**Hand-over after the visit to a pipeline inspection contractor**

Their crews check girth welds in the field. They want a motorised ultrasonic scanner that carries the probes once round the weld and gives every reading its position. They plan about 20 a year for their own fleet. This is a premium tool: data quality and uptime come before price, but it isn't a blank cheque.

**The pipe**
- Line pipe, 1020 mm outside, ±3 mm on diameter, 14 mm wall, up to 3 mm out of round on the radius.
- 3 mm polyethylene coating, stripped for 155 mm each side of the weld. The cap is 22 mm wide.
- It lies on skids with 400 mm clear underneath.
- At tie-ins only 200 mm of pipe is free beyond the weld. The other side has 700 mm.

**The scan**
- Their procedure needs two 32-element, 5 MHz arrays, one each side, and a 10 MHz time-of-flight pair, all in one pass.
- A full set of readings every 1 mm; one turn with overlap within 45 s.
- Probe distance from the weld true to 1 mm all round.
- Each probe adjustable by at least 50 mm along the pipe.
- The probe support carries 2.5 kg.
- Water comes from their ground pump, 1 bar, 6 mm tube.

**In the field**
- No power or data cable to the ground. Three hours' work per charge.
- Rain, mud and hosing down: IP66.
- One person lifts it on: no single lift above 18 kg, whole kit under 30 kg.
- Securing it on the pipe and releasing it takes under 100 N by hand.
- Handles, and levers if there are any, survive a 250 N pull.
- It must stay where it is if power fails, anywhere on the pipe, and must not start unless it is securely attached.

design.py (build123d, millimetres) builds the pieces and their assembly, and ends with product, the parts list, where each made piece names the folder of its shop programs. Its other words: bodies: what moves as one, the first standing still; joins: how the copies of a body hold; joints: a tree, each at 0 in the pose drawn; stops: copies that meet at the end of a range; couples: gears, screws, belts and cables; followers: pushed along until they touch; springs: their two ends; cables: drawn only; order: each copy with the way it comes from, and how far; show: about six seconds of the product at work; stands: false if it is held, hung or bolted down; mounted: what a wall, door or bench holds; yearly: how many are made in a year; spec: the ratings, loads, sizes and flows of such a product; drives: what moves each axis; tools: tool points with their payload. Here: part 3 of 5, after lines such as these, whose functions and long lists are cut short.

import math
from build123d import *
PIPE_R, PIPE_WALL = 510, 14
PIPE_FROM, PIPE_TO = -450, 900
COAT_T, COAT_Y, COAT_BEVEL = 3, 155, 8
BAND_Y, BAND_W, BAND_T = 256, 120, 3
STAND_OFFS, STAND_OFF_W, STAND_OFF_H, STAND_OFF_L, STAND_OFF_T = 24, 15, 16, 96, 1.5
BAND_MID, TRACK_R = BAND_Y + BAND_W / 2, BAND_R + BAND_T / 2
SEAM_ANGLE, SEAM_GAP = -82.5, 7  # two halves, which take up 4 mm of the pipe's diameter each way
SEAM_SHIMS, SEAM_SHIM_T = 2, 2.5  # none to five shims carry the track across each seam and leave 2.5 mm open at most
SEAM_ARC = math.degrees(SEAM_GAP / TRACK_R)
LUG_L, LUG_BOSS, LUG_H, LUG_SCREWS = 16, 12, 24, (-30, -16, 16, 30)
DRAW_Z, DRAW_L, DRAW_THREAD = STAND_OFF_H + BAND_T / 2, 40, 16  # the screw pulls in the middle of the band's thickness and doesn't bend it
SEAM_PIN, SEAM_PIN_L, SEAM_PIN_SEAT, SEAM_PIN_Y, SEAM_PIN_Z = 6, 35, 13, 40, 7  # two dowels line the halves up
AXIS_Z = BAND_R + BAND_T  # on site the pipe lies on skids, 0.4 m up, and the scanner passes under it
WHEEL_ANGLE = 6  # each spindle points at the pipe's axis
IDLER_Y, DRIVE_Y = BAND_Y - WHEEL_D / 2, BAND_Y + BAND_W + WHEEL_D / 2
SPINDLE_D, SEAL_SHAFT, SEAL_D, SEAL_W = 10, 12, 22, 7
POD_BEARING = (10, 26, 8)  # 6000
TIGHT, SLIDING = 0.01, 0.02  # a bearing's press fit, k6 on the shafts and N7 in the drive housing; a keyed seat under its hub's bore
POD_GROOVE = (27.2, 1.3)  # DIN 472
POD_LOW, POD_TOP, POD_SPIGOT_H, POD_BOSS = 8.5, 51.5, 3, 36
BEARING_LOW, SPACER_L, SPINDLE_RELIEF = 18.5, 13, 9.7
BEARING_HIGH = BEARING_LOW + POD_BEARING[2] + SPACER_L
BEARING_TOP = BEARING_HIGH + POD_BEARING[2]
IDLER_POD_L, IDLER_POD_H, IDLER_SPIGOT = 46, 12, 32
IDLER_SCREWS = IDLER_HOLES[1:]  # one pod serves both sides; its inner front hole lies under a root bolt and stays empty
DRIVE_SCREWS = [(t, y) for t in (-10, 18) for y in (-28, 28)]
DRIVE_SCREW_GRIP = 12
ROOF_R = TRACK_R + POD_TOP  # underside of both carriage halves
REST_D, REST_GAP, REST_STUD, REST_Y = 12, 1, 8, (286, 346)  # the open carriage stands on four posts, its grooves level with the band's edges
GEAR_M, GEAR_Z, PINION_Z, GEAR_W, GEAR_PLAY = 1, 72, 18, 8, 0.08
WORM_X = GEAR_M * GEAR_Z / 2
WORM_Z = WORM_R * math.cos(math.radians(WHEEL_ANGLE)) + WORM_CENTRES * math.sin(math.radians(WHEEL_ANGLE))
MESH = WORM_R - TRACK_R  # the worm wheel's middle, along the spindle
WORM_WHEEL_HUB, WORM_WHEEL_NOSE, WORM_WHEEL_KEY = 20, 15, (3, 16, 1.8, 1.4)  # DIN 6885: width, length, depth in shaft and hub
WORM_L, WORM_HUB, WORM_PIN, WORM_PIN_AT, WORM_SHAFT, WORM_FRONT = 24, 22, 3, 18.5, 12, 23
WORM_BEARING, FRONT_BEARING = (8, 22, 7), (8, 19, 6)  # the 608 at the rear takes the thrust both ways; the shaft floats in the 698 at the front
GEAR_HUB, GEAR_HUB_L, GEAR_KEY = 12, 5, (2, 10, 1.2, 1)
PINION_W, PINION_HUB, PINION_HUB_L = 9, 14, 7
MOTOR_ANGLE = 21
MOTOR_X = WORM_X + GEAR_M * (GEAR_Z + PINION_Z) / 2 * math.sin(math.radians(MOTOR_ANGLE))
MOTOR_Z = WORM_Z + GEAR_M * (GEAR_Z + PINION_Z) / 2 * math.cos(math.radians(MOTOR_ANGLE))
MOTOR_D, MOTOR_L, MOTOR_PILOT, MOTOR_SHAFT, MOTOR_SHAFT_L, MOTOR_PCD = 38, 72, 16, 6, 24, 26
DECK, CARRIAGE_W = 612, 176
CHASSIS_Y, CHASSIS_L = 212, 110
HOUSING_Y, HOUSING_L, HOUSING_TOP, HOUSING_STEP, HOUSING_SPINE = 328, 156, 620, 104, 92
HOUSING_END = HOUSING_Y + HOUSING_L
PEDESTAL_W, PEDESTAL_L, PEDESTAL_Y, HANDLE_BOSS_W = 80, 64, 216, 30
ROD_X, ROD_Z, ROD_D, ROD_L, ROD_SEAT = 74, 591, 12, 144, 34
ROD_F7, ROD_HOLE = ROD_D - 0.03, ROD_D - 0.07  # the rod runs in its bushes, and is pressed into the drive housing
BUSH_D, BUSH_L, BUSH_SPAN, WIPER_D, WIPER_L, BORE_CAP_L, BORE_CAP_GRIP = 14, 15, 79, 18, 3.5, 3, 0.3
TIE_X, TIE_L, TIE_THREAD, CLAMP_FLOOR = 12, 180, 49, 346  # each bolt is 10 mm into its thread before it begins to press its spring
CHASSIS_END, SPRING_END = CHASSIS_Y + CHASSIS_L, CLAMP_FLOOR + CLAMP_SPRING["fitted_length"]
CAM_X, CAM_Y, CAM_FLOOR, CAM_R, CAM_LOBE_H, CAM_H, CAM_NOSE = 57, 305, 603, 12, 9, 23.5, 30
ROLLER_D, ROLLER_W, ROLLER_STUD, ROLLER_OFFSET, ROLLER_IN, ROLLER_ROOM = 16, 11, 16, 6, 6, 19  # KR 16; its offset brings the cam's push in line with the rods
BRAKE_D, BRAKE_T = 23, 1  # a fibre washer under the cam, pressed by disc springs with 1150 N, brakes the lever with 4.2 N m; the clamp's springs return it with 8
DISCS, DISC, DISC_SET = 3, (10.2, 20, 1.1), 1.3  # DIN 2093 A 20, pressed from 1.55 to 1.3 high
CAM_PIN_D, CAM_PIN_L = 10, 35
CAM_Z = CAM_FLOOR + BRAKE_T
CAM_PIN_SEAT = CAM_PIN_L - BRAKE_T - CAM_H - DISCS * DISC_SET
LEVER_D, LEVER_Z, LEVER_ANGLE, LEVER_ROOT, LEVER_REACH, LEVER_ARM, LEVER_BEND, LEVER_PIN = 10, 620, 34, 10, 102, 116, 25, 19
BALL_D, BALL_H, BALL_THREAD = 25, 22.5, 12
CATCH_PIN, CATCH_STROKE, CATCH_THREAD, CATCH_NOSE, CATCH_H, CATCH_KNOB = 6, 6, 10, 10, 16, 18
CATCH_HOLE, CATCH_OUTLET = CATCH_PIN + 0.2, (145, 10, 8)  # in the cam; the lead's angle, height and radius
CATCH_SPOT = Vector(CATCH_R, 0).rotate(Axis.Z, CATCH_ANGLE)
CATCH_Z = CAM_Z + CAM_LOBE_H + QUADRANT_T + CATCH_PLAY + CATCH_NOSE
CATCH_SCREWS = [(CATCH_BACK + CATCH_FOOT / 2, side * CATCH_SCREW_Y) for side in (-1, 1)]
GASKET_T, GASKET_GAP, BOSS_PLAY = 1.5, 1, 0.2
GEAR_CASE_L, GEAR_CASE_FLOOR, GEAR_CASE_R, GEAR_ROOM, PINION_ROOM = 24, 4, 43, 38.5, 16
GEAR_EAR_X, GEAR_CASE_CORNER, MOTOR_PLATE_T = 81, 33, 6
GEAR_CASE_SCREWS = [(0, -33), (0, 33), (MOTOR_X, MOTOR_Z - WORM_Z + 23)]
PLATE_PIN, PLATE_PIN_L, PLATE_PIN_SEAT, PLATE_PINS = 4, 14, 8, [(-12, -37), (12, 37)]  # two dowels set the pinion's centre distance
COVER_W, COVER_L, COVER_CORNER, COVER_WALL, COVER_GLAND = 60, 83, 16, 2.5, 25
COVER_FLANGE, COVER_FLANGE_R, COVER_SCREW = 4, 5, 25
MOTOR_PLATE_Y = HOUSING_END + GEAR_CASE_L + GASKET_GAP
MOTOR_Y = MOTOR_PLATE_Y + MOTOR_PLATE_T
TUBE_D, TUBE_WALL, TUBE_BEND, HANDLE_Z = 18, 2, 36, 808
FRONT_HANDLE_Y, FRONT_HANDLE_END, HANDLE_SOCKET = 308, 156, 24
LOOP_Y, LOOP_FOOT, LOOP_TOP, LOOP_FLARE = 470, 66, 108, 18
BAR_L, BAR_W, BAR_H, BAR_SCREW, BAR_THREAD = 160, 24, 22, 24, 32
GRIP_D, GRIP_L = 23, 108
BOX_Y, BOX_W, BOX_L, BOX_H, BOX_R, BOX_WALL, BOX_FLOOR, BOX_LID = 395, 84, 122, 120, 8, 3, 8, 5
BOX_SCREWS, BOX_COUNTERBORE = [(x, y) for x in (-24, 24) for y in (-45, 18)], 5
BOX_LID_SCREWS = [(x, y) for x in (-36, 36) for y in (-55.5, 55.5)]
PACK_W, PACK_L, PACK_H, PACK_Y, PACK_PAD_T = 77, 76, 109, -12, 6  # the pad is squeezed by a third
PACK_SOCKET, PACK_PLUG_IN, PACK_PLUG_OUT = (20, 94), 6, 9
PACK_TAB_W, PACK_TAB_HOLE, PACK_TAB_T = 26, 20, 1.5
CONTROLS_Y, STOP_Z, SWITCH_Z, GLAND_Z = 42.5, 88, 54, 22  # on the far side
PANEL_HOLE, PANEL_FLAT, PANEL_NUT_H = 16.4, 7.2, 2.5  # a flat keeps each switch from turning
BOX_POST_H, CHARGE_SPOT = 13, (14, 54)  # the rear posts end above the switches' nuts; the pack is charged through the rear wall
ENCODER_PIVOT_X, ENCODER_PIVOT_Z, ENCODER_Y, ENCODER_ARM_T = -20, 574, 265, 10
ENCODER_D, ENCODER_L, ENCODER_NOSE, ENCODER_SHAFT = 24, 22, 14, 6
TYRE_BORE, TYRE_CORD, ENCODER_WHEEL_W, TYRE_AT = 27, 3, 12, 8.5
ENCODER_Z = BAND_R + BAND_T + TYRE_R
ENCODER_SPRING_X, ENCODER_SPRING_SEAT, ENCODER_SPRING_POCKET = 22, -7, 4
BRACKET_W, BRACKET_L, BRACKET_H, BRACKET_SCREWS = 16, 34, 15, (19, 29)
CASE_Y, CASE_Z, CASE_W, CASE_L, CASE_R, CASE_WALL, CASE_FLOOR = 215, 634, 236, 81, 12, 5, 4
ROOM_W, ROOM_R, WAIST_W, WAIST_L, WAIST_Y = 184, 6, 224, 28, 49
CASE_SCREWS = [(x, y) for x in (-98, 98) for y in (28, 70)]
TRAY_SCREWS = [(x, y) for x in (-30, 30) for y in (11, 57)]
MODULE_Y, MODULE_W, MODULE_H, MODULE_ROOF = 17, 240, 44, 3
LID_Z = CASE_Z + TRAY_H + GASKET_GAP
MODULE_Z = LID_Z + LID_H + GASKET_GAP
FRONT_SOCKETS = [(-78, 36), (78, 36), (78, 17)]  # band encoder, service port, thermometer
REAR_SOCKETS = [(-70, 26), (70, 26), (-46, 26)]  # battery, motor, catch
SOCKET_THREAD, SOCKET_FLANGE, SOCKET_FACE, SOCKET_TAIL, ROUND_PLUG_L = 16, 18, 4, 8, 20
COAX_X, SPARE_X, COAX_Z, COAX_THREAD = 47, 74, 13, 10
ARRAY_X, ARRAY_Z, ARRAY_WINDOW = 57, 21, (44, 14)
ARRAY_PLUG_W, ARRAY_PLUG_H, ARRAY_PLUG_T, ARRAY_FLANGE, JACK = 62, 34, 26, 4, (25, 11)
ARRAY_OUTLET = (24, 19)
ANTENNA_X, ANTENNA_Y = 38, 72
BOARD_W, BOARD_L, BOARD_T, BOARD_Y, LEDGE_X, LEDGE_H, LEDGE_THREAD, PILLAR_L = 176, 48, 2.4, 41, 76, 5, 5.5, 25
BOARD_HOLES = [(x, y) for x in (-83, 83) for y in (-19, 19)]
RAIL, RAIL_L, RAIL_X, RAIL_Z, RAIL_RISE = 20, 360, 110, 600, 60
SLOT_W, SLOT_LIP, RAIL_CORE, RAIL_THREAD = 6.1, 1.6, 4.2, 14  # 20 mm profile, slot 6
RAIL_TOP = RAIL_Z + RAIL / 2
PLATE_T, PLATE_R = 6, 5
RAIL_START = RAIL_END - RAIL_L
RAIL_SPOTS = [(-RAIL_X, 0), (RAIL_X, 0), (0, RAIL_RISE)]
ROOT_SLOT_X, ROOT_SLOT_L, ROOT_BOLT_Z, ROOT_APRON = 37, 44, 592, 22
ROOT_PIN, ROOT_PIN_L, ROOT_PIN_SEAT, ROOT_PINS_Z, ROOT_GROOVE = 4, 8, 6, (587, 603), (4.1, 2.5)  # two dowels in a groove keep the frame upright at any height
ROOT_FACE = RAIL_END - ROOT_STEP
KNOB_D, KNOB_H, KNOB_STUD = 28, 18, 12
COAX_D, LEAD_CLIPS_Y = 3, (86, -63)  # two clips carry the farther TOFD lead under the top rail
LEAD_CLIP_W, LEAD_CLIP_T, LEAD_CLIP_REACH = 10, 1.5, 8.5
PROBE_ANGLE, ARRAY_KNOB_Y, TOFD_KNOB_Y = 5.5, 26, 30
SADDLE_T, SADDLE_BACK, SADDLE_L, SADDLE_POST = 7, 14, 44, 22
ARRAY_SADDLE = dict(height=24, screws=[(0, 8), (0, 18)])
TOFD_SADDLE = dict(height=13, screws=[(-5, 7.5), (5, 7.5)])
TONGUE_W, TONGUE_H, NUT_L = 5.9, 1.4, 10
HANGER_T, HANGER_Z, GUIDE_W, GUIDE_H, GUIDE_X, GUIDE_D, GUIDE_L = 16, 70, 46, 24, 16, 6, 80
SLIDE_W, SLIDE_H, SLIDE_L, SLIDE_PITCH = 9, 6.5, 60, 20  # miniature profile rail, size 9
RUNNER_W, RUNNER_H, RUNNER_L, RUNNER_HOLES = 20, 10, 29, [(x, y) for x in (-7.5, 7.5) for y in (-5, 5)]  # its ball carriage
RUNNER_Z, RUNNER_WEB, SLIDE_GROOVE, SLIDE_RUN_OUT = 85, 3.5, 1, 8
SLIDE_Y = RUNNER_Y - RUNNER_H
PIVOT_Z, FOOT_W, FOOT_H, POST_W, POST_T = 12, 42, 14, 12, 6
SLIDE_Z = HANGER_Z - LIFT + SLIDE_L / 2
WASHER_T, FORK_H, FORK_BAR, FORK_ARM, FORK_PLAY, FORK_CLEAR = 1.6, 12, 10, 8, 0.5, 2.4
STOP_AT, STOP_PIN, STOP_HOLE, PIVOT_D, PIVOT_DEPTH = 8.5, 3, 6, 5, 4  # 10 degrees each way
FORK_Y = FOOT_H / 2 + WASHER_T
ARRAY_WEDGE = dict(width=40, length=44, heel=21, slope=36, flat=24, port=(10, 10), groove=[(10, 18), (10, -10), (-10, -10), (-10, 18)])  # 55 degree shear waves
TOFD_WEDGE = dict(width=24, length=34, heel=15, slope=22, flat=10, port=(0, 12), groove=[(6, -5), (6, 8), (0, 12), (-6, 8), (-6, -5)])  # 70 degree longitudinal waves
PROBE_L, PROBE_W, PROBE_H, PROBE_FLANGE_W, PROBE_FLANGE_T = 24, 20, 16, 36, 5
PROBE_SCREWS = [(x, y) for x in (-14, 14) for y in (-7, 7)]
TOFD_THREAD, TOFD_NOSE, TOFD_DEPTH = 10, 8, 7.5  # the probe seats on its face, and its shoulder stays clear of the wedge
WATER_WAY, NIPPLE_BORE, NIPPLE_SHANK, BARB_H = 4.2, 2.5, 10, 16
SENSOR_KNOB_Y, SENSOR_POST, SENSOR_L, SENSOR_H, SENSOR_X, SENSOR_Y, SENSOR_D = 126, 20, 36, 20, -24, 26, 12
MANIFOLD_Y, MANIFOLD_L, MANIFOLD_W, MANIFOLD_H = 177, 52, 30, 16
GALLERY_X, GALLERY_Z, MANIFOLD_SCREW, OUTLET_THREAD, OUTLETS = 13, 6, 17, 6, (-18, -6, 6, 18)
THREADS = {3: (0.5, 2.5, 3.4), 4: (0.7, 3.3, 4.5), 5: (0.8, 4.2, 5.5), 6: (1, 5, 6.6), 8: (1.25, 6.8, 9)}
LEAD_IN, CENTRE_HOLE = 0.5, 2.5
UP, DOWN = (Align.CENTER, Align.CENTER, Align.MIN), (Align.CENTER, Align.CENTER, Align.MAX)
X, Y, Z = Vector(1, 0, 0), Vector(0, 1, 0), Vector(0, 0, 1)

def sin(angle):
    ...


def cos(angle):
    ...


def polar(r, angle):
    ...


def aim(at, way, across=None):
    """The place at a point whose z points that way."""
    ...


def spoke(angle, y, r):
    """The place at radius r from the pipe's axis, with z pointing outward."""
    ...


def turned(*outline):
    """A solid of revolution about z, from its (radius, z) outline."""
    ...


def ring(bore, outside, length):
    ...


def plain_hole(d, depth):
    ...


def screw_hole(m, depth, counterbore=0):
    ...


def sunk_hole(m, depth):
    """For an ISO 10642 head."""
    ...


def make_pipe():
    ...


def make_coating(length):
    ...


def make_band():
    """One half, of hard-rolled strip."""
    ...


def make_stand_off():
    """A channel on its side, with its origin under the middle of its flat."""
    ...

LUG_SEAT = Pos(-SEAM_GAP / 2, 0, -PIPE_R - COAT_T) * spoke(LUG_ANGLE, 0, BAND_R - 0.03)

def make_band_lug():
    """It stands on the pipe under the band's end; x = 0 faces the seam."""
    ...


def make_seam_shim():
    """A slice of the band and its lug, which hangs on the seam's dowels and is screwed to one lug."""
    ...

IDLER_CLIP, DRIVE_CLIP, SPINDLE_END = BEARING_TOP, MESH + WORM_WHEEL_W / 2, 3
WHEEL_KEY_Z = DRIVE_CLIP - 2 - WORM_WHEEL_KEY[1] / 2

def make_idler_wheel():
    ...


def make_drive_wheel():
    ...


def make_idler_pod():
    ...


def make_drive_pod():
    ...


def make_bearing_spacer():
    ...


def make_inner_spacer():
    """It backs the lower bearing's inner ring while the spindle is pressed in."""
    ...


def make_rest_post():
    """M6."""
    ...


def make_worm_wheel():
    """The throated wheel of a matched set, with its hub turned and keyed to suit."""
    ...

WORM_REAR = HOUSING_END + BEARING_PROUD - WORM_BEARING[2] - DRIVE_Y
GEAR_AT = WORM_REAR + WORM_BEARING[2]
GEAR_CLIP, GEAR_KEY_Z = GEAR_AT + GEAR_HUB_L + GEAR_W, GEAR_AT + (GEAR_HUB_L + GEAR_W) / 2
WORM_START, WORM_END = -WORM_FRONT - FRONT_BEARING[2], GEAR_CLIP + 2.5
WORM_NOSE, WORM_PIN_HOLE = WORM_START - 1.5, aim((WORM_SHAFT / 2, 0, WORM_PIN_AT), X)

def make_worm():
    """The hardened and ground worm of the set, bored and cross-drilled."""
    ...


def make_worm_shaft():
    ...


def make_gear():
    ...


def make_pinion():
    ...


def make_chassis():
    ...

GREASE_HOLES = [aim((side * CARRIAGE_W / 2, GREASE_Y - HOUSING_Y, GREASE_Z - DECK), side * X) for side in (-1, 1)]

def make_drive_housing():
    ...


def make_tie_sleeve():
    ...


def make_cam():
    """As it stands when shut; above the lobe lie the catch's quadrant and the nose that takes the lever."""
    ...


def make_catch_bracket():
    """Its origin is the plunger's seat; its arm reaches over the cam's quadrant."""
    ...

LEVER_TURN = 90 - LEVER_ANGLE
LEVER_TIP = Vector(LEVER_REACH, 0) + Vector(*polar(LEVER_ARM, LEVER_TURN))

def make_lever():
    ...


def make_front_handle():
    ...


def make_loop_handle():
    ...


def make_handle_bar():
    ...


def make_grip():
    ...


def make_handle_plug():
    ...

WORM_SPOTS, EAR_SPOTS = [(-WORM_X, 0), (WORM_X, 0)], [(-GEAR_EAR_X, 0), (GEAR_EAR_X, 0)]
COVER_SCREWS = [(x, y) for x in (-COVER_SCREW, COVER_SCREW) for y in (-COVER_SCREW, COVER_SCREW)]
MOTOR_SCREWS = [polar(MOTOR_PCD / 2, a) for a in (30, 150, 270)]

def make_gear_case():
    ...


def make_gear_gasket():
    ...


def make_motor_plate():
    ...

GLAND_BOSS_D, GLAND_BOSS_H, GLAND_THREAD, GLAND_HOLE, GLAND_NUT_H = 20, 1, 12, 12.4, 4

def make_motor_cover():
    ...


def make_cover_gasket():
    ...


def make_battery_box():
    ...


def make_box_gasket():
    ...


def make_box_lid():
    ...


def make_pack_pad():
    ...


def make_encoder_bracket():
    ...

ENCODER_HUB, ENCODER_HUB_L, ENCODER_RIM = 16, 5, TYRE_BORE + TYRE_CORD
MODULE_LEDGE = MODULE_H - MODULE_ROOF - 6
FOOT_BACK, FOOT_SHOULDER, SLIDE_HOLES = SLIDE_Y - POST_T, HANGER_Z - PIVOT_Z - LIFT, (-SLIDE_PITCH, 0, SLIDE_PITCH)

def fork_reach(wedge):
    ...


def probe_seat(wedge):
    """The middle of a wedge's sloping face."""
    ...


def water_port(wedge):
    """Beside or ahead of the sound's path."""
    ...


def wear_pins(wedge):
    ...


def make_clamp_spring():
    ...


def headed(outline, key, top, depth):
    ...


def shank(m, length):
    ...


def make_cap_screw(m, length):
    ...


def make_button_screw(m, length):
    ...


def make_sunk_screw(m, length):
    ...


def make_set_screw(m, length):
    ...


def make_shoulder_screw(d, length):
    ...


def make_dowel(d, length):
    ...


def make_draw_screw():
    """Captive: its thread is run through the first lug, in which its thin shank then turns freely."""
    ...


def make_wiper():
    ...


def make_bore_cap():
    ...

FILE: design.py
def make_disc_spring():
    """As it is pressed."""
    bore, outside, thickness = DISC
    return turned((outside / 2, 0), (outside / 2, thickness), (bore / 2, DISC_SET), (bore / 2, DISC_SET - thickness))


ROLLER_COLLAR, ROLLER_RACE = (6.25, 0.6), 5


def make_roller_stud():
    (r, low), top = ROLLER_COLLAR, ROLLER_W + 2 * ROLLER_COLLAR[1]
    return headed([*shank(6, ROLLER_STUD), (3, 0), (r, 0), (r, low - 0.05), (ROLLER_RACE, low - 0.05), (ROLLER_RACE, top - low + 0.05), (r, top - low + 0.05), (r, top), (0, top)], 4, top, 4)


def make_roller_ring():
    with BuildPart() as roller:
        with Locations((0, 0, ROLLER_COLLAR[1])):
            add(ring(2 * ROLLER_RACE + 0.06, ROLLER_D, ROLLER_W))
    return roller.part


def make_slide_rail():
    """It lies along y on z = 0, and is tapped from below."""
    with BuildPart() as rail:
        Box(SLIDE_W, SLIDE_L, SLIDE_H, align=UP)
        with Locations(*[aim((side * SLIDE_W / 2, 0, SLIDE_H - 2), Y) for side in (-1, 1)]):
            Cylinder(0.8, SLIDE_L, mode=Mode.SUBTRACT)  # ball tracks
        with Locations(*[aim((0, y, 0), -Z) for y in SLIDE_HOLES]):
            plain_hole(4, SLIDE_H - 1.5)
    return rail.part


def make_slide_carriage():
    with BuildPart() as carriage:
        with Locations((0, 0, RUNNER_H)):
            Box(RUNNER_W, RUNNER_L, RUNNER_H - 2, align=DOWN)
        Box(SLIDE_W + 0.1, RUNNER_L, SLIDE_H + 0.1, align=UP, mode=Mode.SUBTRACT)
        with Locations(*[aim((side * (SLIDE_W / 2 + 0.02), 0, SLIDE_H - 2), Y) for side in (-1, 1)]):
            Cylinder(0.75, RUNNER_L - 10)  # the rows of balls
        with Locations(*[(*spot, RUNNER_H) for spot in RUNNER_HOLES]):
            plain_hole(3, 3)
    return carriage.part


def make_inner_ring(bore, outside, width):
    r, big = bore / 2, bore / 2 + 0.16 * (outside - bore)
    return turned((r + 0.3, 0), (big, 0), (big, width), (r + 0.3, width), (r, width - 0.3), (r, 0.3))


def make_outer_ring(bore, outside, width):
    r, big = bore / 2 + 0.16 * (outside - bore) + 0.25, outside / 2
    return turned((r, 0), (big - 0.3, 0), (big, 0.3), (big, width - 0.3), (big - 0.3, width), (r, width))


def make_seal():
    r, big, w = SEAL_SHAFT / 2, SEAL_D / 2, SEAL_W
    return turned((r + 1.5, 0), (big - 0.3, 0), (big, 0.7), (big, w - 0.7), (big - 0.3, w), (big - 1.3, w), (big - 1.3, 2), (r + 2.1, 2), (r + 2.4, w - 1), (r + 1.6, w - 0.4), (r, 0.72 * w), (r + 1.4, 2))


def make_circlip(inside, outside, thickness):
    with BuildPart() as clip:
        add(ring(inside, outside, thickness))
        Box(0.2 * inside, outside, thickness, align=(Align.CENTER, Align.MAX, Align.MIN), mode=Mode.SUBTRACT)
    return clip.part


def make_key(key):
    with BuildPart() as part:
        with BuildSketch(Plane.YZ):
            SlotOverall(key[1], key[0], rotation=90)
        extrude(amount=key[0])
    return part.part


def make_tyre():
    with BuildPart() as tyre:
        Torus((TYRE_BORE + TYRE_CORD) / 2, TYRE_CORD / 2)
    return tyre.part


def make_motor():
    """Its face lies on z = 0 and its shaft points to +z; the encoder is in its rear end."""
    with BuildPart() as motor:
        Cylinder(MOTOR_D / 2, MOTOR_L, align=DOWN)
        Cylinder(MOTOR_PILOT / 2 - 0.02, 2, align=UP)
        with Locations((0, 0, 2)):
            plain_hole(MOTOR_SHAFT + 0.04, 52)
        with Locations(*MOTOR_SCREWS):
            plain_hole(3, 6)
    return motor.part


def flatted_shaft(d, back, length, flat):
    with BuildPart() as shaft:
        with Locations((0, 0, -back)):
            Cylinder((d - SLIDING) / 2, back + length, align=UP)
        with Locations((d / 2 - 0.5, 0, length)):
            Box(d, d, flat, align=(Align.MIN, Align.CENTER, Align.MAX), mode=Mode.SUBTRACT)
    return shaft.part


def make_motor_shaft():
    return flatted_shaft(MOTOR_SHAFT, 50, MOTOR_SHAFT_L, 18)


def make_encoder():
    with BuildPart() as body:
        Cylinder(ENCODER_D / 2, ENCODER_L, align=DOWN)
        Cylinder(ENCODER_NOSE / 2, ENCODER_ARM_T, align=UP)
        with Locations((0, 0, ENCODER_ARM_T)):
            plain_hole(ENCODER_SHAFT + 0.04, ENCODER_ARM_T + 12)
    return body.part


def make_encoder_shaft():
    return flatted_shaft(ENCODER_SHAFT, 12, ENCODER_ARM_T + WASHER_T + ENCODER_WHEEL_W, ENCODER_WHEEL_W)


def make_ball_knob():
    with BuildPart() as ball:
        with Locations((0, 0, BALL_H - BALL_D / 2)):
            Sphere(BALL_D / 2)
        Cylinder(BALL_D, BALL_D, align=DOWN, mode=Mode.SUBTRACT)
        Cylinder(LEVER_D / 2, BALL_THREAD, align=UP, mode=Mode.SUBTRACT)
    return ball.part


CATCH_LEAD = Rot(0, 0, CATCH_OUTLET[0]) * aim((CATCH_OUTLET[2], 0, CATCH_OUTLET[1]), X)


def make_catch():
    """An indexing plunger's body, with its switch above the hexagon."""
    with BuildPart() as body:
        add(hexagon_fitting(12, 4, [*shank(CATCH_THREAD, CATCH_NOSE), (CATCH_THREAD / 2, CATCH_H), (0, CATCH_H)]))
        with Locations(CATCH_LEAD):
            Cylinder(2, CATCH_OUTLET[2], align=DOWN)
        Hole(CATCH_PIN / 2)
    return body.part


def make_catch_pin():
    r, tip, knob = CATCH_PIN / 2 - SLIDING, -CATCH_NOSE - CATCH_STROKE, CATCH_KNOB / 2
    return turned((0, tip), (r - LEAD_IN, tip), (r, tip + LEAD_IN), (r, CATCH_H), (5, CATCH_H), (5, CATCH_H + 6), (knob, CATCH_H + 9), (knob, CATCH_H + 13), (knob - 2, CATCH_H + 15), (0, CATCH_H + 15))


def make_lead_clip():
    """A P clip on z = 0, for a lead that runs along y."""
    with BuildPart() as clip:
        with BuildSketch(Plane.XZ):
            with Locations((LEAD_CLIP_REACH, 0)):
                Rectangle(LEAD_CLIP_REACH + LEAD_CLIP_W / 2, 2 * LEAD_CLIP_T, align=(Align.MAX, Align.MIN))
            with Locations((LEAD_CLIP_REACH, LEAD_CLIP_T + COAX_D / 2)):
                Circle(LEAD_CLIP_T + COAX_D / 2)
                Circle(COAX_D / 2, mode=Mode.SUBTRACT)
        extrude(amount=LEAD_CLIP_W / 2, both=True)
        Hole(THREADS[5][2] / 2)
    return clip.part


def make_star_knob():
    with BuildPart() as knob:
        with BuildSketch(Plane.XY.offset(5)) as star:
            Circle(KNOB_D / 2)
            with PolarLocations(0.66 * KNOB_D, 5):
                Circle(0.26 * KNOB_D, mode=Mode.SUBTRACT)
            fillet(star.vertices(), 2.5)
        extrude(amount=KNOB_H - 5)
        Cylinder(7, 5, align=UP)
        with Locations((0, 0, KNOB_H)):
            plain_hole(12, 4)
        add(turned(*shank(5, KNOB_STUD), (2.5, 0), (0, 0)))
    return knob.part


def make_slot_nut():
    """Its shoulders lie on z = 0, under the lips of a slot that runs along y."""
    with BuildPart() as nut:
        with BuildSketch(Plane.XZ):
            Polygon((-4, -3.1), (4, -3.1), (5, -2.1), (5, 0), (2.9, 0), (2.9, 1.3), (-2.9, 1.3), (-2.9, 0), (-5, 0), (-5, -2.1), align=None)
        extrude(amount=NUT_L / 2, both=True)
        Hole(5 / 2)
    return nut.part


def hexagon_fitting(flats, high, outline, bore=0):
    with BuildPart() as fitting:
        with BuildSketch():
            RegularPolygon(flats / 2, 6, major_radius=False)
        extrude(amount=high)
        add(turned(*outline))
        if bore:
            Hole(bore / 2)
    return fitting.part


GLAND_H = 22


def make_barb():
    return hexagon_fitting(8, 4, [(0, -4.5), (2.5, -4.5), (2.5, 5), (2, 5), (2, 9), (2.4, 9), (2, 12), (2.4, 12), (1.8, BARB_H), (0, BARB_H)], 2.5)


def make_gland():
    return hexagon_fitting(15, 3.5, [(0, -8), (6, -8), (6, 5.5), (8.3, 5.5), (8.3, 17), (6, GLAND_H), (0, GLAND_H)], 6.5)


def make_gland_nut():
    return hexagon_fitting(15, GLAND_NUT_H, [(0, 0), (7, 0), (7, GLAND_NUT_H), (0, GLAND_NUT_H)], GLAND_THREAD)


def make_pillar():
    with BuildPart() as pillar:
        add(hexagon_fitting(5.5, PILLAR_L, [(0, -6), (1.5, -6), (1.5, 0), (0, 0)]))
        with Locations((0, 0, PILLAR_L)):
            plain_hole(3, 6)
    return pillar.part


def make_needle_valve():
    """A banjo body on an M5 stem, with its knob on top and a push-in port for the hose toward +y."""
    with BuildPart() as valve:
        add(hexagon_fitting(8, 3, [(0, -4), (2.5, -4), (2.5, 3), (5.5, 3), (5.5, 16), (2, 16), (2, 21), (5, 21), (5, 26), (0, 26)]))
        with Locations(aim((0, 22, 10), Y)):
            Cylinder(5.4, 22, align=DOWN)
            plain_hole(6, 15)
            plain_hole(2.5, 22)
        with Locations((0, 0, 11)):
            plain_hole(2.5, 15)
    return valve.part


def make_round_socket():
    """M12 socket with an M16 x 1.5 tail."""
    return turned((0, -SOCKET_TAIL), (SOCKET_THREAD / 2, -SOCKET_TAIL), (SOCKET_THREAD / 2, 0), (SOCKET_FLANGE / 2, 0), (SOCKET_FLANGE / 2, SOCKET_FACE - 0.5), (SOCKET_FLANGE / 2 - 0.5, SOCKET_FACE), (6, SOCKET_FACE), (6, -4), (0, -4))


def make_round_plug():
    return turned((0, -7), (6, -7), (6, 0), (7.5, 0), (7.5, 9), (6.5, 9), (6.5, 14), (4.5, ROUND_PLUG_L), (0, ROUND_PLUG_L))


def make_round_cap():
    return turned((0, -7), (6, -7), (6, 0), (8.5, 0), (8.5, 6), (7.5, 7), (0, 7))


COAX_FACE, COAX_PLUG_L = 4, 22


def make_coax_socket():
    return turned((0, -8), (COAX_THREAD / 2, -8), (COAX_THREAD / 2, 0), (7, 0), (7, 1.5), (4.5, 1.5), (4.5, COAX_FACE), (2.5, COAX_FACE), (2.5, -3), (0, -3))


def make_coax_plug():
    return turned((0, -7), (2.5, -7), (2.5, 0), (3.5, 0), (3.5, 11), (2.8, 11), (2, COAX_PLUG_L), (0, COAX_PLUG_L))


def make_array_socket():
    with BuildPart() as socket:
        with BuildSketch():
            RectangleRounded(ARRAY_PLUG_W + 2, ARRAY_PLUG_H, 3)
        extrude(amount=ARRAY_FLANGE)
        with BuildSketch():
            RectangleRounded(ARRAY_WINDOW[0] - 0.6, ARRAY_WINDOW[1] - 0.6, 4)
        extrude(amount=-CASE_WALL - 2)
        with Locations((0, 0, ARRAY_FLANGE)):
            Box(36, 8, 6, align=DOWN, mode=Mode.SUBTRACT)
            with Locations(*[(-k * JACK[0], k * JACK[1]) for k in (-1, 1)]):
                sunk_hole(3, ARRAY_FLANGE)
            with Locations(*[(k * JACK[0], k * JACK[1]) for k in (-1, 1)]):
                plain_hole(3, ARRAY_FLANGE)
    return socket.part


ARRAY_OUTLET_L = 6


def make_array_plug():
    with BuildPart() as plug:
        Box(ARRAY_PLUG_W, ARRAY_PLUG_H, ARRAY_PLUG_T, align=UP)
        fillet(plug.edges().filter_by(Axis.Z), 3)
        fillet(plug.edges().group_by(Axis.Z)[-1], 1.5)
        Box(35.8, 7.8, 5.5, align=DOWN)
        with Locations(aim((ARRAY_OUTLET[0], -ARRAY_PLUG_H / 2, ARRAY_OUTLET[1]), -Y)):
            Cylinder(5, 2 * ARRAY_OUTLET_L)
        with Locations(*[(k * JACK[0], k * JACK[1]) for k in (-1, 1)]):
            Hole(3.2 / 2)
    return plug.part


def make_jack_screw():
    return turned(*shank(3, ARRAY_PLUG_T + 3.5), (1.5, 0), (2.5, 0), (2.5, 6), (3.5, 6), (3.5, 13), (0, 13))


def make_antenna():
    return turned((0, -5), (3, -5), (3, 0), (6, 0), (6, 8), (5, 9), (0, 9))


def make_array_probe():
    with BuildPart() as probe:
        with BuildSketch():
            RectangleRounded(PROBE_FLANGE_W, PROBE_L, 3)
        extrude(amount=PROBE_FLANGE_T)
        with BuildSketch():
            RectangleRounded(PROBE_W, PROBE_L, 3)
        extrude(amount=PROBE_H)
        with Locations((0, 6, PROBE_H)):
            Cylinder(5, 5, align=UP)
        with Locations(*[(*spot, PROBE_FLANGE_T) for spot in PROBE_SCREWS]):
            screw_hole(3, PROBE_FLANGE_T)
    return probe.part


TOFD_H = 18


def make_tofd_probe():
    return turned((0, -TOFD_NOSE), (4.4, -TOFD_NOSE), (4.4, -4.5), (TOFD_THREAD / 2, -4.5), (TOFD_THREAD / 2, 0), (6, 0), (6, 9), (3, 9), (3, TOFD_H), (0, TOFD_H))


def make_thermometer():
    return hexagon_fitting(14, 4, [(0, -44), (SENSOR_D / 2, -44), (SENSOR_D / 2, 4), (3, 8), (0, 8)])


PACK_PORT = aim((PACK_SOCKET[0], PACK_L / 2, PACK_SOCKET[1]), Y)


def plug_outline(grip=0):
    """XT30: its two cut corners let it in one way only."""
    with BuildSketch() as outline:
        Rectangle(10.2 + grip, 5.2 + grip)
        chamfer(outline.vertices().group_by(Axis.X)[0], 1.6)
    return outline.sketch


def make_pack():
    with BuildPart() as pack:
        with BuildSketch():
            RectangleRounded(PACK_W, PACK_L, 4)
        extrude(amount=PACK_H)
        with BuildSketch(Plane.XY.offset(PACK_H)):  # pull tab
            with Locations((0, PACK_L / 2)):
                SlotCenterToCenter(PACK_TAB_W, PACK_TAB_W, rotation=90)
            with Locations((0, (PACK_L + PACK_TAB_W) / 2)):
                Circle(PACK_TAB_HOLE / 2, mode=Mode.SUBTRACT)
        extrude(amount=-PACK_TAB_T)
        extrude(PACK_PORT * plug_outline(), amount=PACK_PLUG_IN, dir=-Y, mode=Mode.SUBTRACT)
    return pack.part


def make_pack_plug():
    with BuildPart() as plug:
        extrude(Pos(0, 0, -PACK_PLUG_IN) * plug_outline(grip=0.04), amount=PACK_PLUG_IN + PACK_PLUG_OUT, dir=Z)
    return plug.part


def panel_body(*outline):
    """A switch for a 16 mm hole, with a flat along its thread."""
    with BuildPart() as body:
        add(turned(*outline))
        with Locations((0, PANEL_FLAT)):
            Box(PANEL_HOLE, PANEL_HOLE, -outline[0][1], align=(Align.CENTER, Align.MIN, Align.MAX), mode=Mode.SUBTRACT)
    return body.part


def make_stop_body():
    return panel_body((0, -34), (7.5, -34), (7.5, -9.5), (8, -9.5), (8, 0), (10, 0), (10, 4), (9, 5), (6.7, 5), (6.7, 0), (0, 0))


def make_stop_head():
    with BuildPart() as head:
        add(turned((0, 4.2), (6.6, 4.2), (6.6, 13), (15, 13), (15, 27), (0, 27)))
        fillet(head.edges().group_by(Axis.Z)[-1], 7)
    return head.part


def make_switch():
    return panel_body((0, -26), (7.5, -26), (7.5, -15), (8, -15), (8, 0), (9, 0), (9, 1.5), (8.5, 2), (6, 2), (6, 2.3), (0, 2.3))


def make_panel_nut():
    return hexagon_fitting(19, PANEL_NUT_H, [(0, 0), (9, 0), (9, PANEL_NUT_H), (0, PANEL_NUT_H)], 16)


# ---------------------------------------------------------------- places
PIPE = Pos(0, 0, AXIS_Z)
SIDES = (-1, 1)


def at(x, y, z, way=Z, across=None):
    return PIPE * aim((x, y, z), way, across)


def bearing(angle):
    """A direction in the pipe's cross-section, from +x toward +z."""
    return Vector(cos(angle), 0, sin(angle))


def half_turn(turned_round):
    return Rot(0, 0, 180 if turned_round else 0)


def up(places, z):
    return [place * Pos(0, 0, z) for place in places]


def on(place, spots, z=0, way=Z):
    return [place * aim((x, y, z), way) for x, y in spots]


SEAMS = (SEAM_ANGLE, SEAM_ANGLE + 180)
band_halves = [at(0, BAND_Y, 0, Y, bearing(90 - seam - SEAM_ARC / 2)) for seam in SEAMS]
stand_offs = [PIPE * spoke(SEAM_ANGLE + 360 * (k + 0.5) / STAND_OFFS, BAND_MID, PIPE_R + COAT_T) for k in range(STAND_OFFS)]
lugs = [PIPE * spoke(seam + end, BAND_MID, PIPE_R + COAT_T) * half_turn(end > 0) * Pos(SEAM_GAP / 2, 0, 0) for seam in SEAMS for end in (0, 180)]
lug_screws = [lug * LUG_SEAT * Pos(0, y, BAND_T + 0.03) for lug in lugs for y in LUG_SCREWS]

seam_pins = [lug * aim((SEAM_PIN_SEAT, SEAM_PIN_Y, SEAM_PIN_Z), -X) for lug in lugs]
draw_screws = [lug * aim((LUG_L, 0, DRAW_Z), X) for lug in lugs[::2]]
seam_shims = [lug * aim((-k * SEAM_SHIM_T, 0, 0), -X, -Y) for lug in lugs[::2] for k in range(SEAM_SHIMS)]
shim_screws = [lug * aim((-SEAM_SHIMS * SEAM_SHIM_T, 0, SEAM_PIN_Z), -X) for lug in lugs[::2]]

idlers = [PIPE * spoke(side * WHEEL_ANGLE, IDLER_Y, TRACK_R) for side in SIDES]
drive_pods = [PIPE * spoke(side * WHEEL_ANGLE, DRIVE_Y, TRACK_R) * half_turn(side < 0) for side in SIDES]
drivers = [place * half_turn(True) for place in drive_pods]
spindles = idlers + drivers
pod_bearings = up(spindles, BEARING_LOW) + up(spindles, BEARING_HIGH)
grease_screws = [at(0, HOUSING_Y, DECK) * hole for hole in GREASE_HOLES]
rest_posts = [PIPE * spoke(side * WHEEL_ANGLE, y, ROOF_R) for y in REST_Y for side in SIDES]
spindle_clips = up(idlers, IDLER_CLIP) + up(drivers, DRIVE_CLIP)
wheel_keys = [place * Pos(SPINDLE_D / 2 - WORM_WHEEL_KEY[2], 0, WHEEL_KEY_Z) for place in drivers]
idler_screws = [s for side, place in zip(SIDES, idlers) for s in on(place, [(side * t, y) for t, y in IDLER_SCREWS], POD_TOP - IDLER_POD_H, -Z)]
drive_screws = [s for place in drive_pods for s in on(place, DRIVE_SCREWS, POD_TOP - DRIVE_SCREW_GRIP, -Z)]
worms = [at(-WORM_X, DRIVE_Y, WORM_Z, Y, bearing(180 + WHEEL_ANGLE + 180 / GEAR_Z)), at(WORM_X, DRIVE_Y, WORM_Z, Y, bearing(-WHEEL_ANGLE))]
front_bearings, worm_bearings = up(worms, WORM_START), up(worms, WORM_REAR)
worm_pins = [place * WORM_PIN_HOLE * Pos(0, 0, -WORM_SHAFT) for place in worms]
gear_keys = [place * Pos(WORM_BEARING[0] / 2 - GEAR_KEY[2], 0, GEAR_KEY_Z) for place in worms]
pinion_flat = bearing(270 - MOTOR_ANGLE + 180 / PINION_Z)
pinion = at(MOTOR_X, DRIVE_Y + GEAR_AT + GEAR_HUB_L - (PINION_W - GEAR_W) / 2, MOTOR_Z, Y, pinion_flat)
pinion_screw = pinion * aim((MOTOR_SHAFT / 2 + 3.5, 0, PINION_W + PINION_HUB_L / 2), X)
gear_case, motor_plate, motor = at(0, HOUSING_END, WORM_Z, -Y), at(0, MOTOR_PLATE_Y, WORM_Z, -Y), at(MOTOR_X, MOTOR_Y, MOTOR_Z, -Y)
motor_cover = motor * Pos(0, 0, -GASKET_GAP)
motor_gland = motor_cover * aim((-COVER_W / 2 - GLAND_BOSS_H, 0, -COVER_GLAND), -X)
gear_bolts, gear_screws = (on(motor_plate, spots, -MOTOR_PLATE_T, -Z) for spots in (EAR_SPOTS, GEAR_CASE_SCREWS))
plate_pins = on(gear_case, PLATE_PINS, PLATE_PIN_SEAT - GEAR_CASE_L, -Z)
motor_screws, cover_screws = on(motor, MOTOR_SCREWS, MOTOR_PLATE_T), on(motor_cover, COVER_SCREWS, -COVER_FLANGE, -Z)

rods = [at(side * ROD_X, HOUSING_Y + ROD_SEAT, ROD_Z, -Y) for side in SIDES]
rod_bushes = [at(side * ROD_X, CHASSIS_END - WIPER_L - BUSH_L - LEAD_IN - span, ROD_Z, Y) for span in (BUSH_SPAN, 0) for side in SIDES]
wipers, bore_caps = ([at(side * ROD_X, y, ROD_Z, Y) for side in SIDES] for y in (CHASSIS_END - WIPER_L, CHASSIS_Y))
clamp_springs = [at(side * TIE_X, CLAMP_FLOOR, WORM_Z, Y) for side in SIDES]
tie_sleeves, spring_washers = (up(clamp_springs, y - CLAMP_FLOOR) for y in (CHASSIS_END, SPRING_END))
cam_pivot = at(CAM_X, CAM_Y, CAM_Z)
discs = [cam_pivot * aim((0, 0, CAM_H + (k + k % 2) * DISC_SET), -Z if k % 2 else Z) for k in range(DISCS)]
roller = at(CAM_X - ROLLER_OFFSET, HOUSING_Y + ROLLER_IN, CAM_FLOOR)
catch = at(CAM_X, CAM_Y, CATCH_Z) * Pos(CATCH_SPOT)
catch_screws = on(catch, CATCH_SCREWS)
lever = at(CAM_X, CAM_Y, LEVER_Z) * Rot(0, 0, LEVER_ANGLE)
ball_knob = lever * aim(LEVER_TIP, (*polar(1, LEVER_TURN), 0), Z) * Pos(0, 0, -BALL_THREAD)

handle_bar = at(0, LOOP_Y, HOUSING_TOP)
bar_screws = on(handle_bar, [(-BAR_SCREW, 0), (BAR_SCREW, 0)], BAR_H - 9)
handle_screws = [at(-HANDLE_BOSS_W / 2, FRONT_HANDLE_Y, (DECK + CASE_Z) / 2, -X)] + [handle_bar * aim((side * BAR_L / 2, 0, BAR_H / 2), side * X) for side in SIDES]

box = at(0, BOX_Y, HOUSING_TOP)
stop, switch = (box * aim((-BOX_W / 2, CONTROLS_Y, z), -X) for z in (STOP_Z, SWITCH_Z))
box_gland = box * aim((-BOX_W / 2 - GLAND_BOSS_H, CONTROLS_Y, GLAND_Z), -X)
charge_socket = box * aim((CHARGE_SPOT[0], BOX_L / 2, CHARGE_SPOT[1]), Y)
pack = box * Pos(0, PACK_Y, BOX_FLOOR)
pack_plug = pack * PACK_PORT
box_seals, box_inserts = on(box, BOX_SCREWS, BOX_FLOOR - BOX_COUNTERBORE), on(box, BOX_LID_SCREWS, BOX_H)
box_lid_screws = up(box_inserts, GASKET_GAP + BOX_LID)

bracket = at(ENCODER_PIVOT_X, ENCODER_Y, ROOF_R)
bracket_screws = on(bracket, [(0, y) for y in BRACKET_SCREWS], -BRACKET_H, -Z)
encoder_pivot = at(ENCODER_PIVOT_X, ENCODER_Y, ENCODER_PIVOT_Z, -Y)
encoder_arm = encoder_pivot * Pos(0, 0, WASHER_T)
encoder = at(0, ENCODER_Y - WASHER_T - ENCODER_ARM_T, ENCODER_Z, Y)
encoder_wheel = at(0, ENCODER_Y, ENCODER_Z, Y)
encoder_screw = encoder_wheel * aim((ENCODER_SHAFT / 2 + 3.5, 0, ENCODER_HUB_L / 2), X)
encoder_spring = encoder_arm * aim((ENCODER_SPRING_X, ENCODER_SPRING_SEAT, ENCODER_ARM_T / 2), Y)

tray, lid, module = at(0, CASE_Y, CASE_Z), at(0, CASE_Y, LID_Z), at(0, CASE_Y, MODULE_Z)
tray_seals, case_screws = on(tray, TRAY_SCREWS, CASE_FLOOR), on(tray, CASE_SCREWS, 9, -Z)
drive_board = tray * Pos(0, BOARD_Y, CASE_FLOOR + LEDGE_H)
processor_board = drive_board * Pos(0, 0, BOARD_T + PILLAR_L)
pulser_board = module * aim((0, WAIST_Y, MODULE_LEDGE), -Z)
pillars = on(drive_board, BOARD_HOLES, BOARD_T)
board_screws = on(processor_board, BOARD_HOLES, BOARD_T) + on(pulser_board, BOARD_HOLES, BOARD_T)
front_sockets = [tray * aim((x, 0, z), -Y) for x, z in FRONT_SOCKETS]
rear_sockets = [tray * aim((x, CASE_L, z), Y) for x, z in REAR_SOCKETS]
power_sockets, catch_socket = rear_sockets[:2], rear_sockets[2]
signal_plugs, power_plugs = up([*front_sockets[::2], catch_socket], SOCKET_FACE), up(power_sockets, SOCKET_FACE)
coax_sockets, spare_sockets = ([lid * aim((side * x, 0, COAX_Z), -Y) for side in SIDES] for x in (COAX_X, SPARE_X))
array_sockets = [module * aim((side * ARRAY_X, MODULE_Y, ARRAY_Z), -Y) for side in SIDES]
array_plugs = up(array_sockets, ARRAY_FLANGE)
socket_screws = [s for place in array_plugs for s in on(place, [(-k * JACK[0], k * JACK[1]) for k in SIDES])]
jack_screws = [s for place in array_plugs for s in on(place, [(k * JACK[0], k * JACK[1]) for k in SIDES], ARRAY_PLUG_T)]
antennas = on(module, [(side * ANTENNA_X, ANTENNA_Y) for side in SIDES], MODULE_H)

end_plate, root_plate = at(0, RAIL_START - PLATE_T, RAIL_Z, -Y), at(0, CHASSIS_Y, RAIL_Z, Y, -X)
rails = [at(x, RAIL_START, RAIL_Z + z, Y) for x, z in RAIL_SPOTS]
rail_screws = on(root_plate, RAIL_SPOTS) + on(end_plate, RAIL_SPOTS)
root_washers = [at(side * ROOT_SLOT_X, ROOT_FACE, ROOT_BOLT_Z, -Y) for side in SIDES]
root_pins = [at(0, CHASSIS_Y + ROOT_PIN_SEAT, z, -Y) for z in ROOT_PINS_Z]

# Holders 1 and 2 carry the arrays on the near rail, 3 and 4 the TOFD pair on the far rail; 1 and 3 lie beyond the weld.
HOLDERS = [(rail, side, knob, wedge) for rail, knob, wedge in ((1, ARRAY_KNOB_Y, ARRAY_WEDGE), (-1, TOFD_KNOB_Y, TOFD_WEDGE)) for side in SIDES]
saddles = [at(rail * RAIL_X, side * knob, RAIL_TOP) * half_turn(side < 0) for rail, side, knob, _ in HOLDERS]
soles = [PIPE * spoke(rail * PROBE_ANGLE, side * (knob + SADDLE_L + HANGER_T / 2), PIPE_R) * half_turn(side > 0) for rail, side, knob, _ in HOLDERS]
hangers = [sole * Pos(0, 0, HANGER_Z) * half_turn(rail * side > 0) for sole, (rail, side, _, _) in zip(soles, HOLDERS)]
hanger_screws = [saddle * aim((x, SADDLE_L + HANGER_T, z), Y) for saddle, post in zip(saddles, 2 * [ARRAY_SADDLE] + 2 * [TOFD_SADDLE]) for x, z in post["screws"]]
guides = [sole * Pos(side * GUIDE_X, 0, PIVOT_Z + FOOT_H / 2) for sole in soles for side in SIDES]
slides = [sole * aim((0, SLIDE_Y, SLIDE_Z), Y) for sole in soles]
slide_screws = [s for place in slides for s in on(place, [(0, y) for y in SLIDE_HOLES], -POST_T, -Z)]
runners = [sole * aim((0, SLIDE_Y, RUNNER_Z), Y) for sole in soles]
runner_screws = [s for place in runners for s in on(place, RUNNER_HOLES, RUNNER_H + RUNNER_WEB)]
feet = up(soles, PIVOT_Z)
forks = [foot * Pos(0, FORK_Y, 0) for foot in feet]
fork_pivots = [place * aim((0, 0, 0), -Y) for place in forks]
stop_pins = [foot * aim((STOP_AT, -1, 0), Y) for foot in feet]
wedges = [sole * Pos(0, FORK_Y + fork_reach(h[3]), 0) for sole, h in zip(soles, HOLDERS)]
fork_sides = [h[3]["width"] / 2 + FORK_PLAY + FORK_ARM for h in HOLDERS]
pivot_screws = [wedge * aim((side * x, 0, PIVOT_Z), side * X) for wedge, x in zip(wedges, fork_sides) for side in SIDES]
stop_screws = [wedge * aim((x, -STOP_AT, PIVOT_Z), X) for wedge, x in zip(wedges, fork_sides)]
probe_seats = [wedge * probe_seat(h[3]) for wedge, h in zip(wedges, HOLDERS)]
probes = probe_seats[:2] + up(probe_seats[2:], TOFD_NOSE - TOFD_DEPTH)
probe_screws = [s for probe in probes[:2] for s in on(probe, PROBE_SCREWS, PROBE_FLANGE_T)]
pins = [wedge * pin for wedge, h in zip(wedges, HOLDERS) for pin in wear_pins(h[3])]

sensor_clamp, manifold = at(RAIL_X, SENSOR_KNOB_Y, RAIL_TOP), at(-RAIL_X, MANIFOLD_Y, RAIL_TOP)
thermometer = sensor_clamp * Pos(SENSOR_X, SENSOR_Y, SENSOR_H)
knobs = up(saddles + [sensor_clamp], SADDLE_T)
manifold_feet = on(manifold, [(0, side * MANIFOLD_SCREW) for side in SIDES])
lead_clips = [at(0, y, RAIL_Z + RAIL_RISE - RAIL / 2, -Z) for y in LEAD_CLIPS_Y]
slot_nuts = up(saddles + [sensor_clamp] + manifold_feet + lead_clips, -SLOT_LIP)
nipples = [wedge * water_port(h[3]) for wedge, h in zip(wedges, HOLDERS)]
barbs = on(manifold, [(GALLERY_X, y) for y in OUTLETS], MANIFOLD_H)
needle_valve = manifold * aim((-RAIL / 2, 0, GALLERY_Z), -X, Z)
gallery_plug = manifold * aim((GALLERY_X, -MANIFOLD_L / 2, GALLERY_Z), -Y)

if __name__ == "__main__":
    def copies(piece, places):
        return [place * piece for place in places]

    assembly = Compound(children=[
        PIPE * make_pipe(),  # Pipe-1
        at(0, COAT_Y, 0, Y) * make_coating(PIPE_TO - COAT_Y),  # Far coating-1
        at(0, -COAT_Y, 0, -Y) * make_coating(-PIPE_FROM - COAT_Y),  # Near coating-1
        *copies(make_band(), band_halves),  # Band
        *copies(make_stand_off(), stand_offs),  # Stand-off
        *copies(make_band_lug(), lugs),  # Band lug
        *copies(make_sunk_screw(4, 10), lug_screws),  # Lug screw
        *copies(make_dowel(SEAM_PIN, SEAM_PIN_L), seam_pins),  # Seam pin
        *copies(make_seam_shim(), seam_shims),  # Seam shim
        *copies(make_sunk_screw(3, 16), shim_screws),  # Shim screw
        *copies(make_draw_screw(), draw_screws),  # Band screw
        at(0, CHASSIS_Y, DECK) * make_chassis(),  # Chassis-1
        at(0, HOUSING_Y, DECK) * make_drive_housing(),  # Drive housing-1
        *copies(make_idler_pod(), up(idlers, POD_TOP)),  # Idler pod
        *copies(make_drive_pod(), up(drive_pods, POD_TOP)),  # Drive pod
        *copies(make_idler_wheel(), idlers),  # Idler wheel
        *copies(make_drive_wheel(), drivers),  # Drive wheel
        *copies(make_outer_ring(*POD_BEARING), pod_bearings),  # Wheel bearing outer
        *copies(make_inner_ring(*POD_BEARING), pod_bearings),  # Wheel bearing inner
        *copies(make_bearing_spacer(), up(spindles, BEARING_HIGH - SPACER_L)),  # Bearing spacer
        *copies(make_inner_spacer(), up(spindles, BEARING_HIGH - SPACER_L)),  # Inner spacer
        *copies(make_circlip(21.6, POD_GROOVE[0], 1.2), up(spindles, BEARING_TOP)),  # Pod circlip
        *copies(make_seal(), up(spindles, POD_LOW + LEAD_IN)),  # Lip seal
        *copies(make_circlip(9.6, 13, 1), spindle_clips),  # Spindle circlip
        *copies(make_key(WORM_WHEEL_KEY), wheel_keys),  # Wheel key
        *copies(make_worm_wheel(), up(drivers, MESH)),  # Worm wheel
        *copies(make_cap_screw(4, 20), idler_screws),  # Idler screw
        *copies(make_cap_screw(5, 22), drive_screws),  # Pod screw
        *copies(make_rest_post(), rest_posts),  # Rest post
        *copies(make_worm_shaft(), worms),  # Worm shaft
        *copies(make_worm(), worms),  # Worm
        *copies(ring(1.8, WORM_PIN, WORM_SHAFT), worm_pins),  # Worm pin
        *copies(make_outer_ring(*WORM_BEARING), worm_bearings),  # Worm bearing outer
        *copies(make_inner_ring(*WORM_BEARING), worm_bearings),  # Worm bearing inner
        *copies(make_outer_ring(*FRONT_BEARING), front_bearings),  # Front bearing outer
        *copies(make_inner_ring(*FRONT_BEARING), front_bearings),  # Front bearing inner
        *copies(make_key(GEAR_KEY), gear_keys),  # Gear key
        *copies(make_gear(), up(worms, GEAR_AT + GEAR_HUB_L)),  # Gear
        *copies(make_circlip(7.6, 10.5, 0.8), up(worms, GEAR_CLIP)),  # Gear circlip
        pinion * make_pinion(),  # Pinion-1
        *copies(make_set_screw(3, 4), [pinion_screw, encoder_screw]),  # Set screw
        gear_case * make_gear_case(),  # Gear case-1
        *copies(make_dowel(PLATE_PIN, PLATE_PIN_L), plate_pins),  # Plate pin
        gear_case * Pos(0, 0, -GEAR_CASE_L) * make_gear_gasket(),  # Gear gasket-1
        motor_plate * make_motor_plate(),  # Motor plate-1
        *copies(make_cap_screw(5, 40), gear_bolts),  # Gear case bolt
        *copies(make_cap_screw(4, 16), gear_screws),  # Plate screw
        motor * make_motor(),  # Motor-1
        at(MOTOR_X, MOTOR_Y, MOTOR_Z, -Y, pinion_flat) * make_motor_shaft(),  # Motor shaft-1
        *copies(make_sunk_screw(3, 10), motor_screws),  # Motor screw
        motor * make_cover_gasket(),  # Cover gasket-1
        motor_cover * make_motor_cover(),  # Motor cover-1
        *copies(make_cap_screw(3, 10), cover_screws),  # Cover screw
        *copies(make_gland(), [motor_gland, box_gland]),  # Cable gland
        *copies(make_gland_nut(), [gland * Pos(0, 0, -GLAND_BOSS_H - wall - GLAND_NUT_H) for gland, wall in ((motor_gland, COVER_WALL), (box_gland, BOX_WALL))]),  # Gland nut
        *copies(make_dowel(ROD_F7, ROD_L), rods),  # Guide rod
        *copies(ring(ROD_D + 0.03, BUSH_D + 0.04, BUSH_L), rod_bushes),  # Rod bush
        *copies(make_wiper(), wipers),  # Rod wiper
        *copies(make_bore_cap(), bore_caps),  # Bore cap
        *copies(make_clamp_spring(), clamp_springs),  # Clamp spring
        *copies(make_tie_sleeve(), tie_sleeves),  # Tie sleeve
        *copies(ring(8.4, 20, 2), spring_washers),  # Spring washer
        *copies(make_cap_screw(8, TIE_L), up(spring_washers, 2)),  # Tie bolt
        cam_pivot * Pos(0, 0, -BRAKE_T) * ring(DISC[0], BRAKE_D, BRAKE_T),  # Brake washer-1
        cam_pivot * make_cam(),  # Cam-1
        cam_pivot * Pos(0, 0, -BRAKE_T - CAM_PIN_SEAT) * make_shoulder_screw(CAM_PIN_D, CAM_PIN_L),  # Cam pivot-1
        *copies(make_disc_spring(), discs),  # Disc spring
        roller * make_roller_stud(),  # Roller stud-1
        roller * make_roller_ring(),  # Cam roller-1
        lever * make_lever(),  # Lever-1
        lever * Pos(LEVER_PIN, 0, -6.5) * ring(1.8, 3, 14),  # Lever pin-1
        ball_knob * make_ball_knob(),  # Ball knob-1
        catch * make_catch_bracket(),  # Catch bracket-1
        *copies(make_cap_screw(5, 25), catch_screws),  # Catch screw
        catch * make_catch(),  # Catch-1
        catch * make_catch_pin(),  # Catch pin-1
        at(0, FRONT_HANDLE_Y, CASE_Z - HANDLE_SOCKET) * make_front_handle(),  # Front handle-1
        at(0, FRONT_HANDLE_END, HANDLE_Z, -Y) * make_handle_plug(),  # Handle plug-1
        at(0, FRONT_HANDLE_END, HANDLE_Z, Y) * make_grip(),  # Front grip-1
        handle_bar * make_handle_bar(),  # Handle bar-1
        handle_bar * make_loop_handle(),  # Loop handle-1
        at(-GRIP_L / 2, LOOP_Y, HANDLE_Z, X) * make_grip(),  # Loop grip-1
        *copies(make_cap_screw(6, 20), bar_screws),  # Bar screw
        *copies(make_button_screw(5, 30), handle_screws),  # Handle screw
        box * make_battery_box(),  # Battery box-1
        *copies(ring(4.3, 9, 0.8), box_seals),  # Box seal
        *copies(make_button_screw(4, 10), up(box_seals, 0.8)),  # Box screw
        *copies(turned((1.5, 0), (2, 0), (2, -6), (1.5, -6)), box_inserts),  # Box insert
        pack * make_pack(),  # Battery pack-1
        pack_plug * make_pack_plug(),  # Pack plug-1
        box * Pos(0, 0, BOX_H + GASKET_GAP) * make_box_gasket(),  # Box gasket-1
        box * Pos(0, PACK_Y, BOX_H + GASKET_GAP) * make_pack_pad(),  # Pack pad-1
        box * Pos(0, 0, BOX_H + GASKET_GAP + BOX_LID) * make_box_lid(),  # Box lid-1
        *copies(make_sunk_screw(3, 12), box_lid_screws),  # Box lid screw
        stop * make_stop_body(),  # Stop button-1
        stop * make_stop_head(),  # Stop button head-1
        switch * make_switch(),  # Main switch-1
        *copies(make_panel_nut(), up([stop, switch], -BOX_WALL - PANEL_NUT_H)),  # Panel nut
        charge_socket * make_round_socket(),  # Charge socket-1
        charge_socket * Pos(0, 0, -BOX_WALL - PANEL_NUT_H) * make_panel_nut(),  # Socket nut-1
        bracket * make_encoder_bracket(),  # Encoder bracket-1
        *copies(make_cap_screw(4, 22), bracket_screws),  # Bracket screw
        encoder_pivot * make_shoulder_screw(6, 12),  # Encoder pivot-1
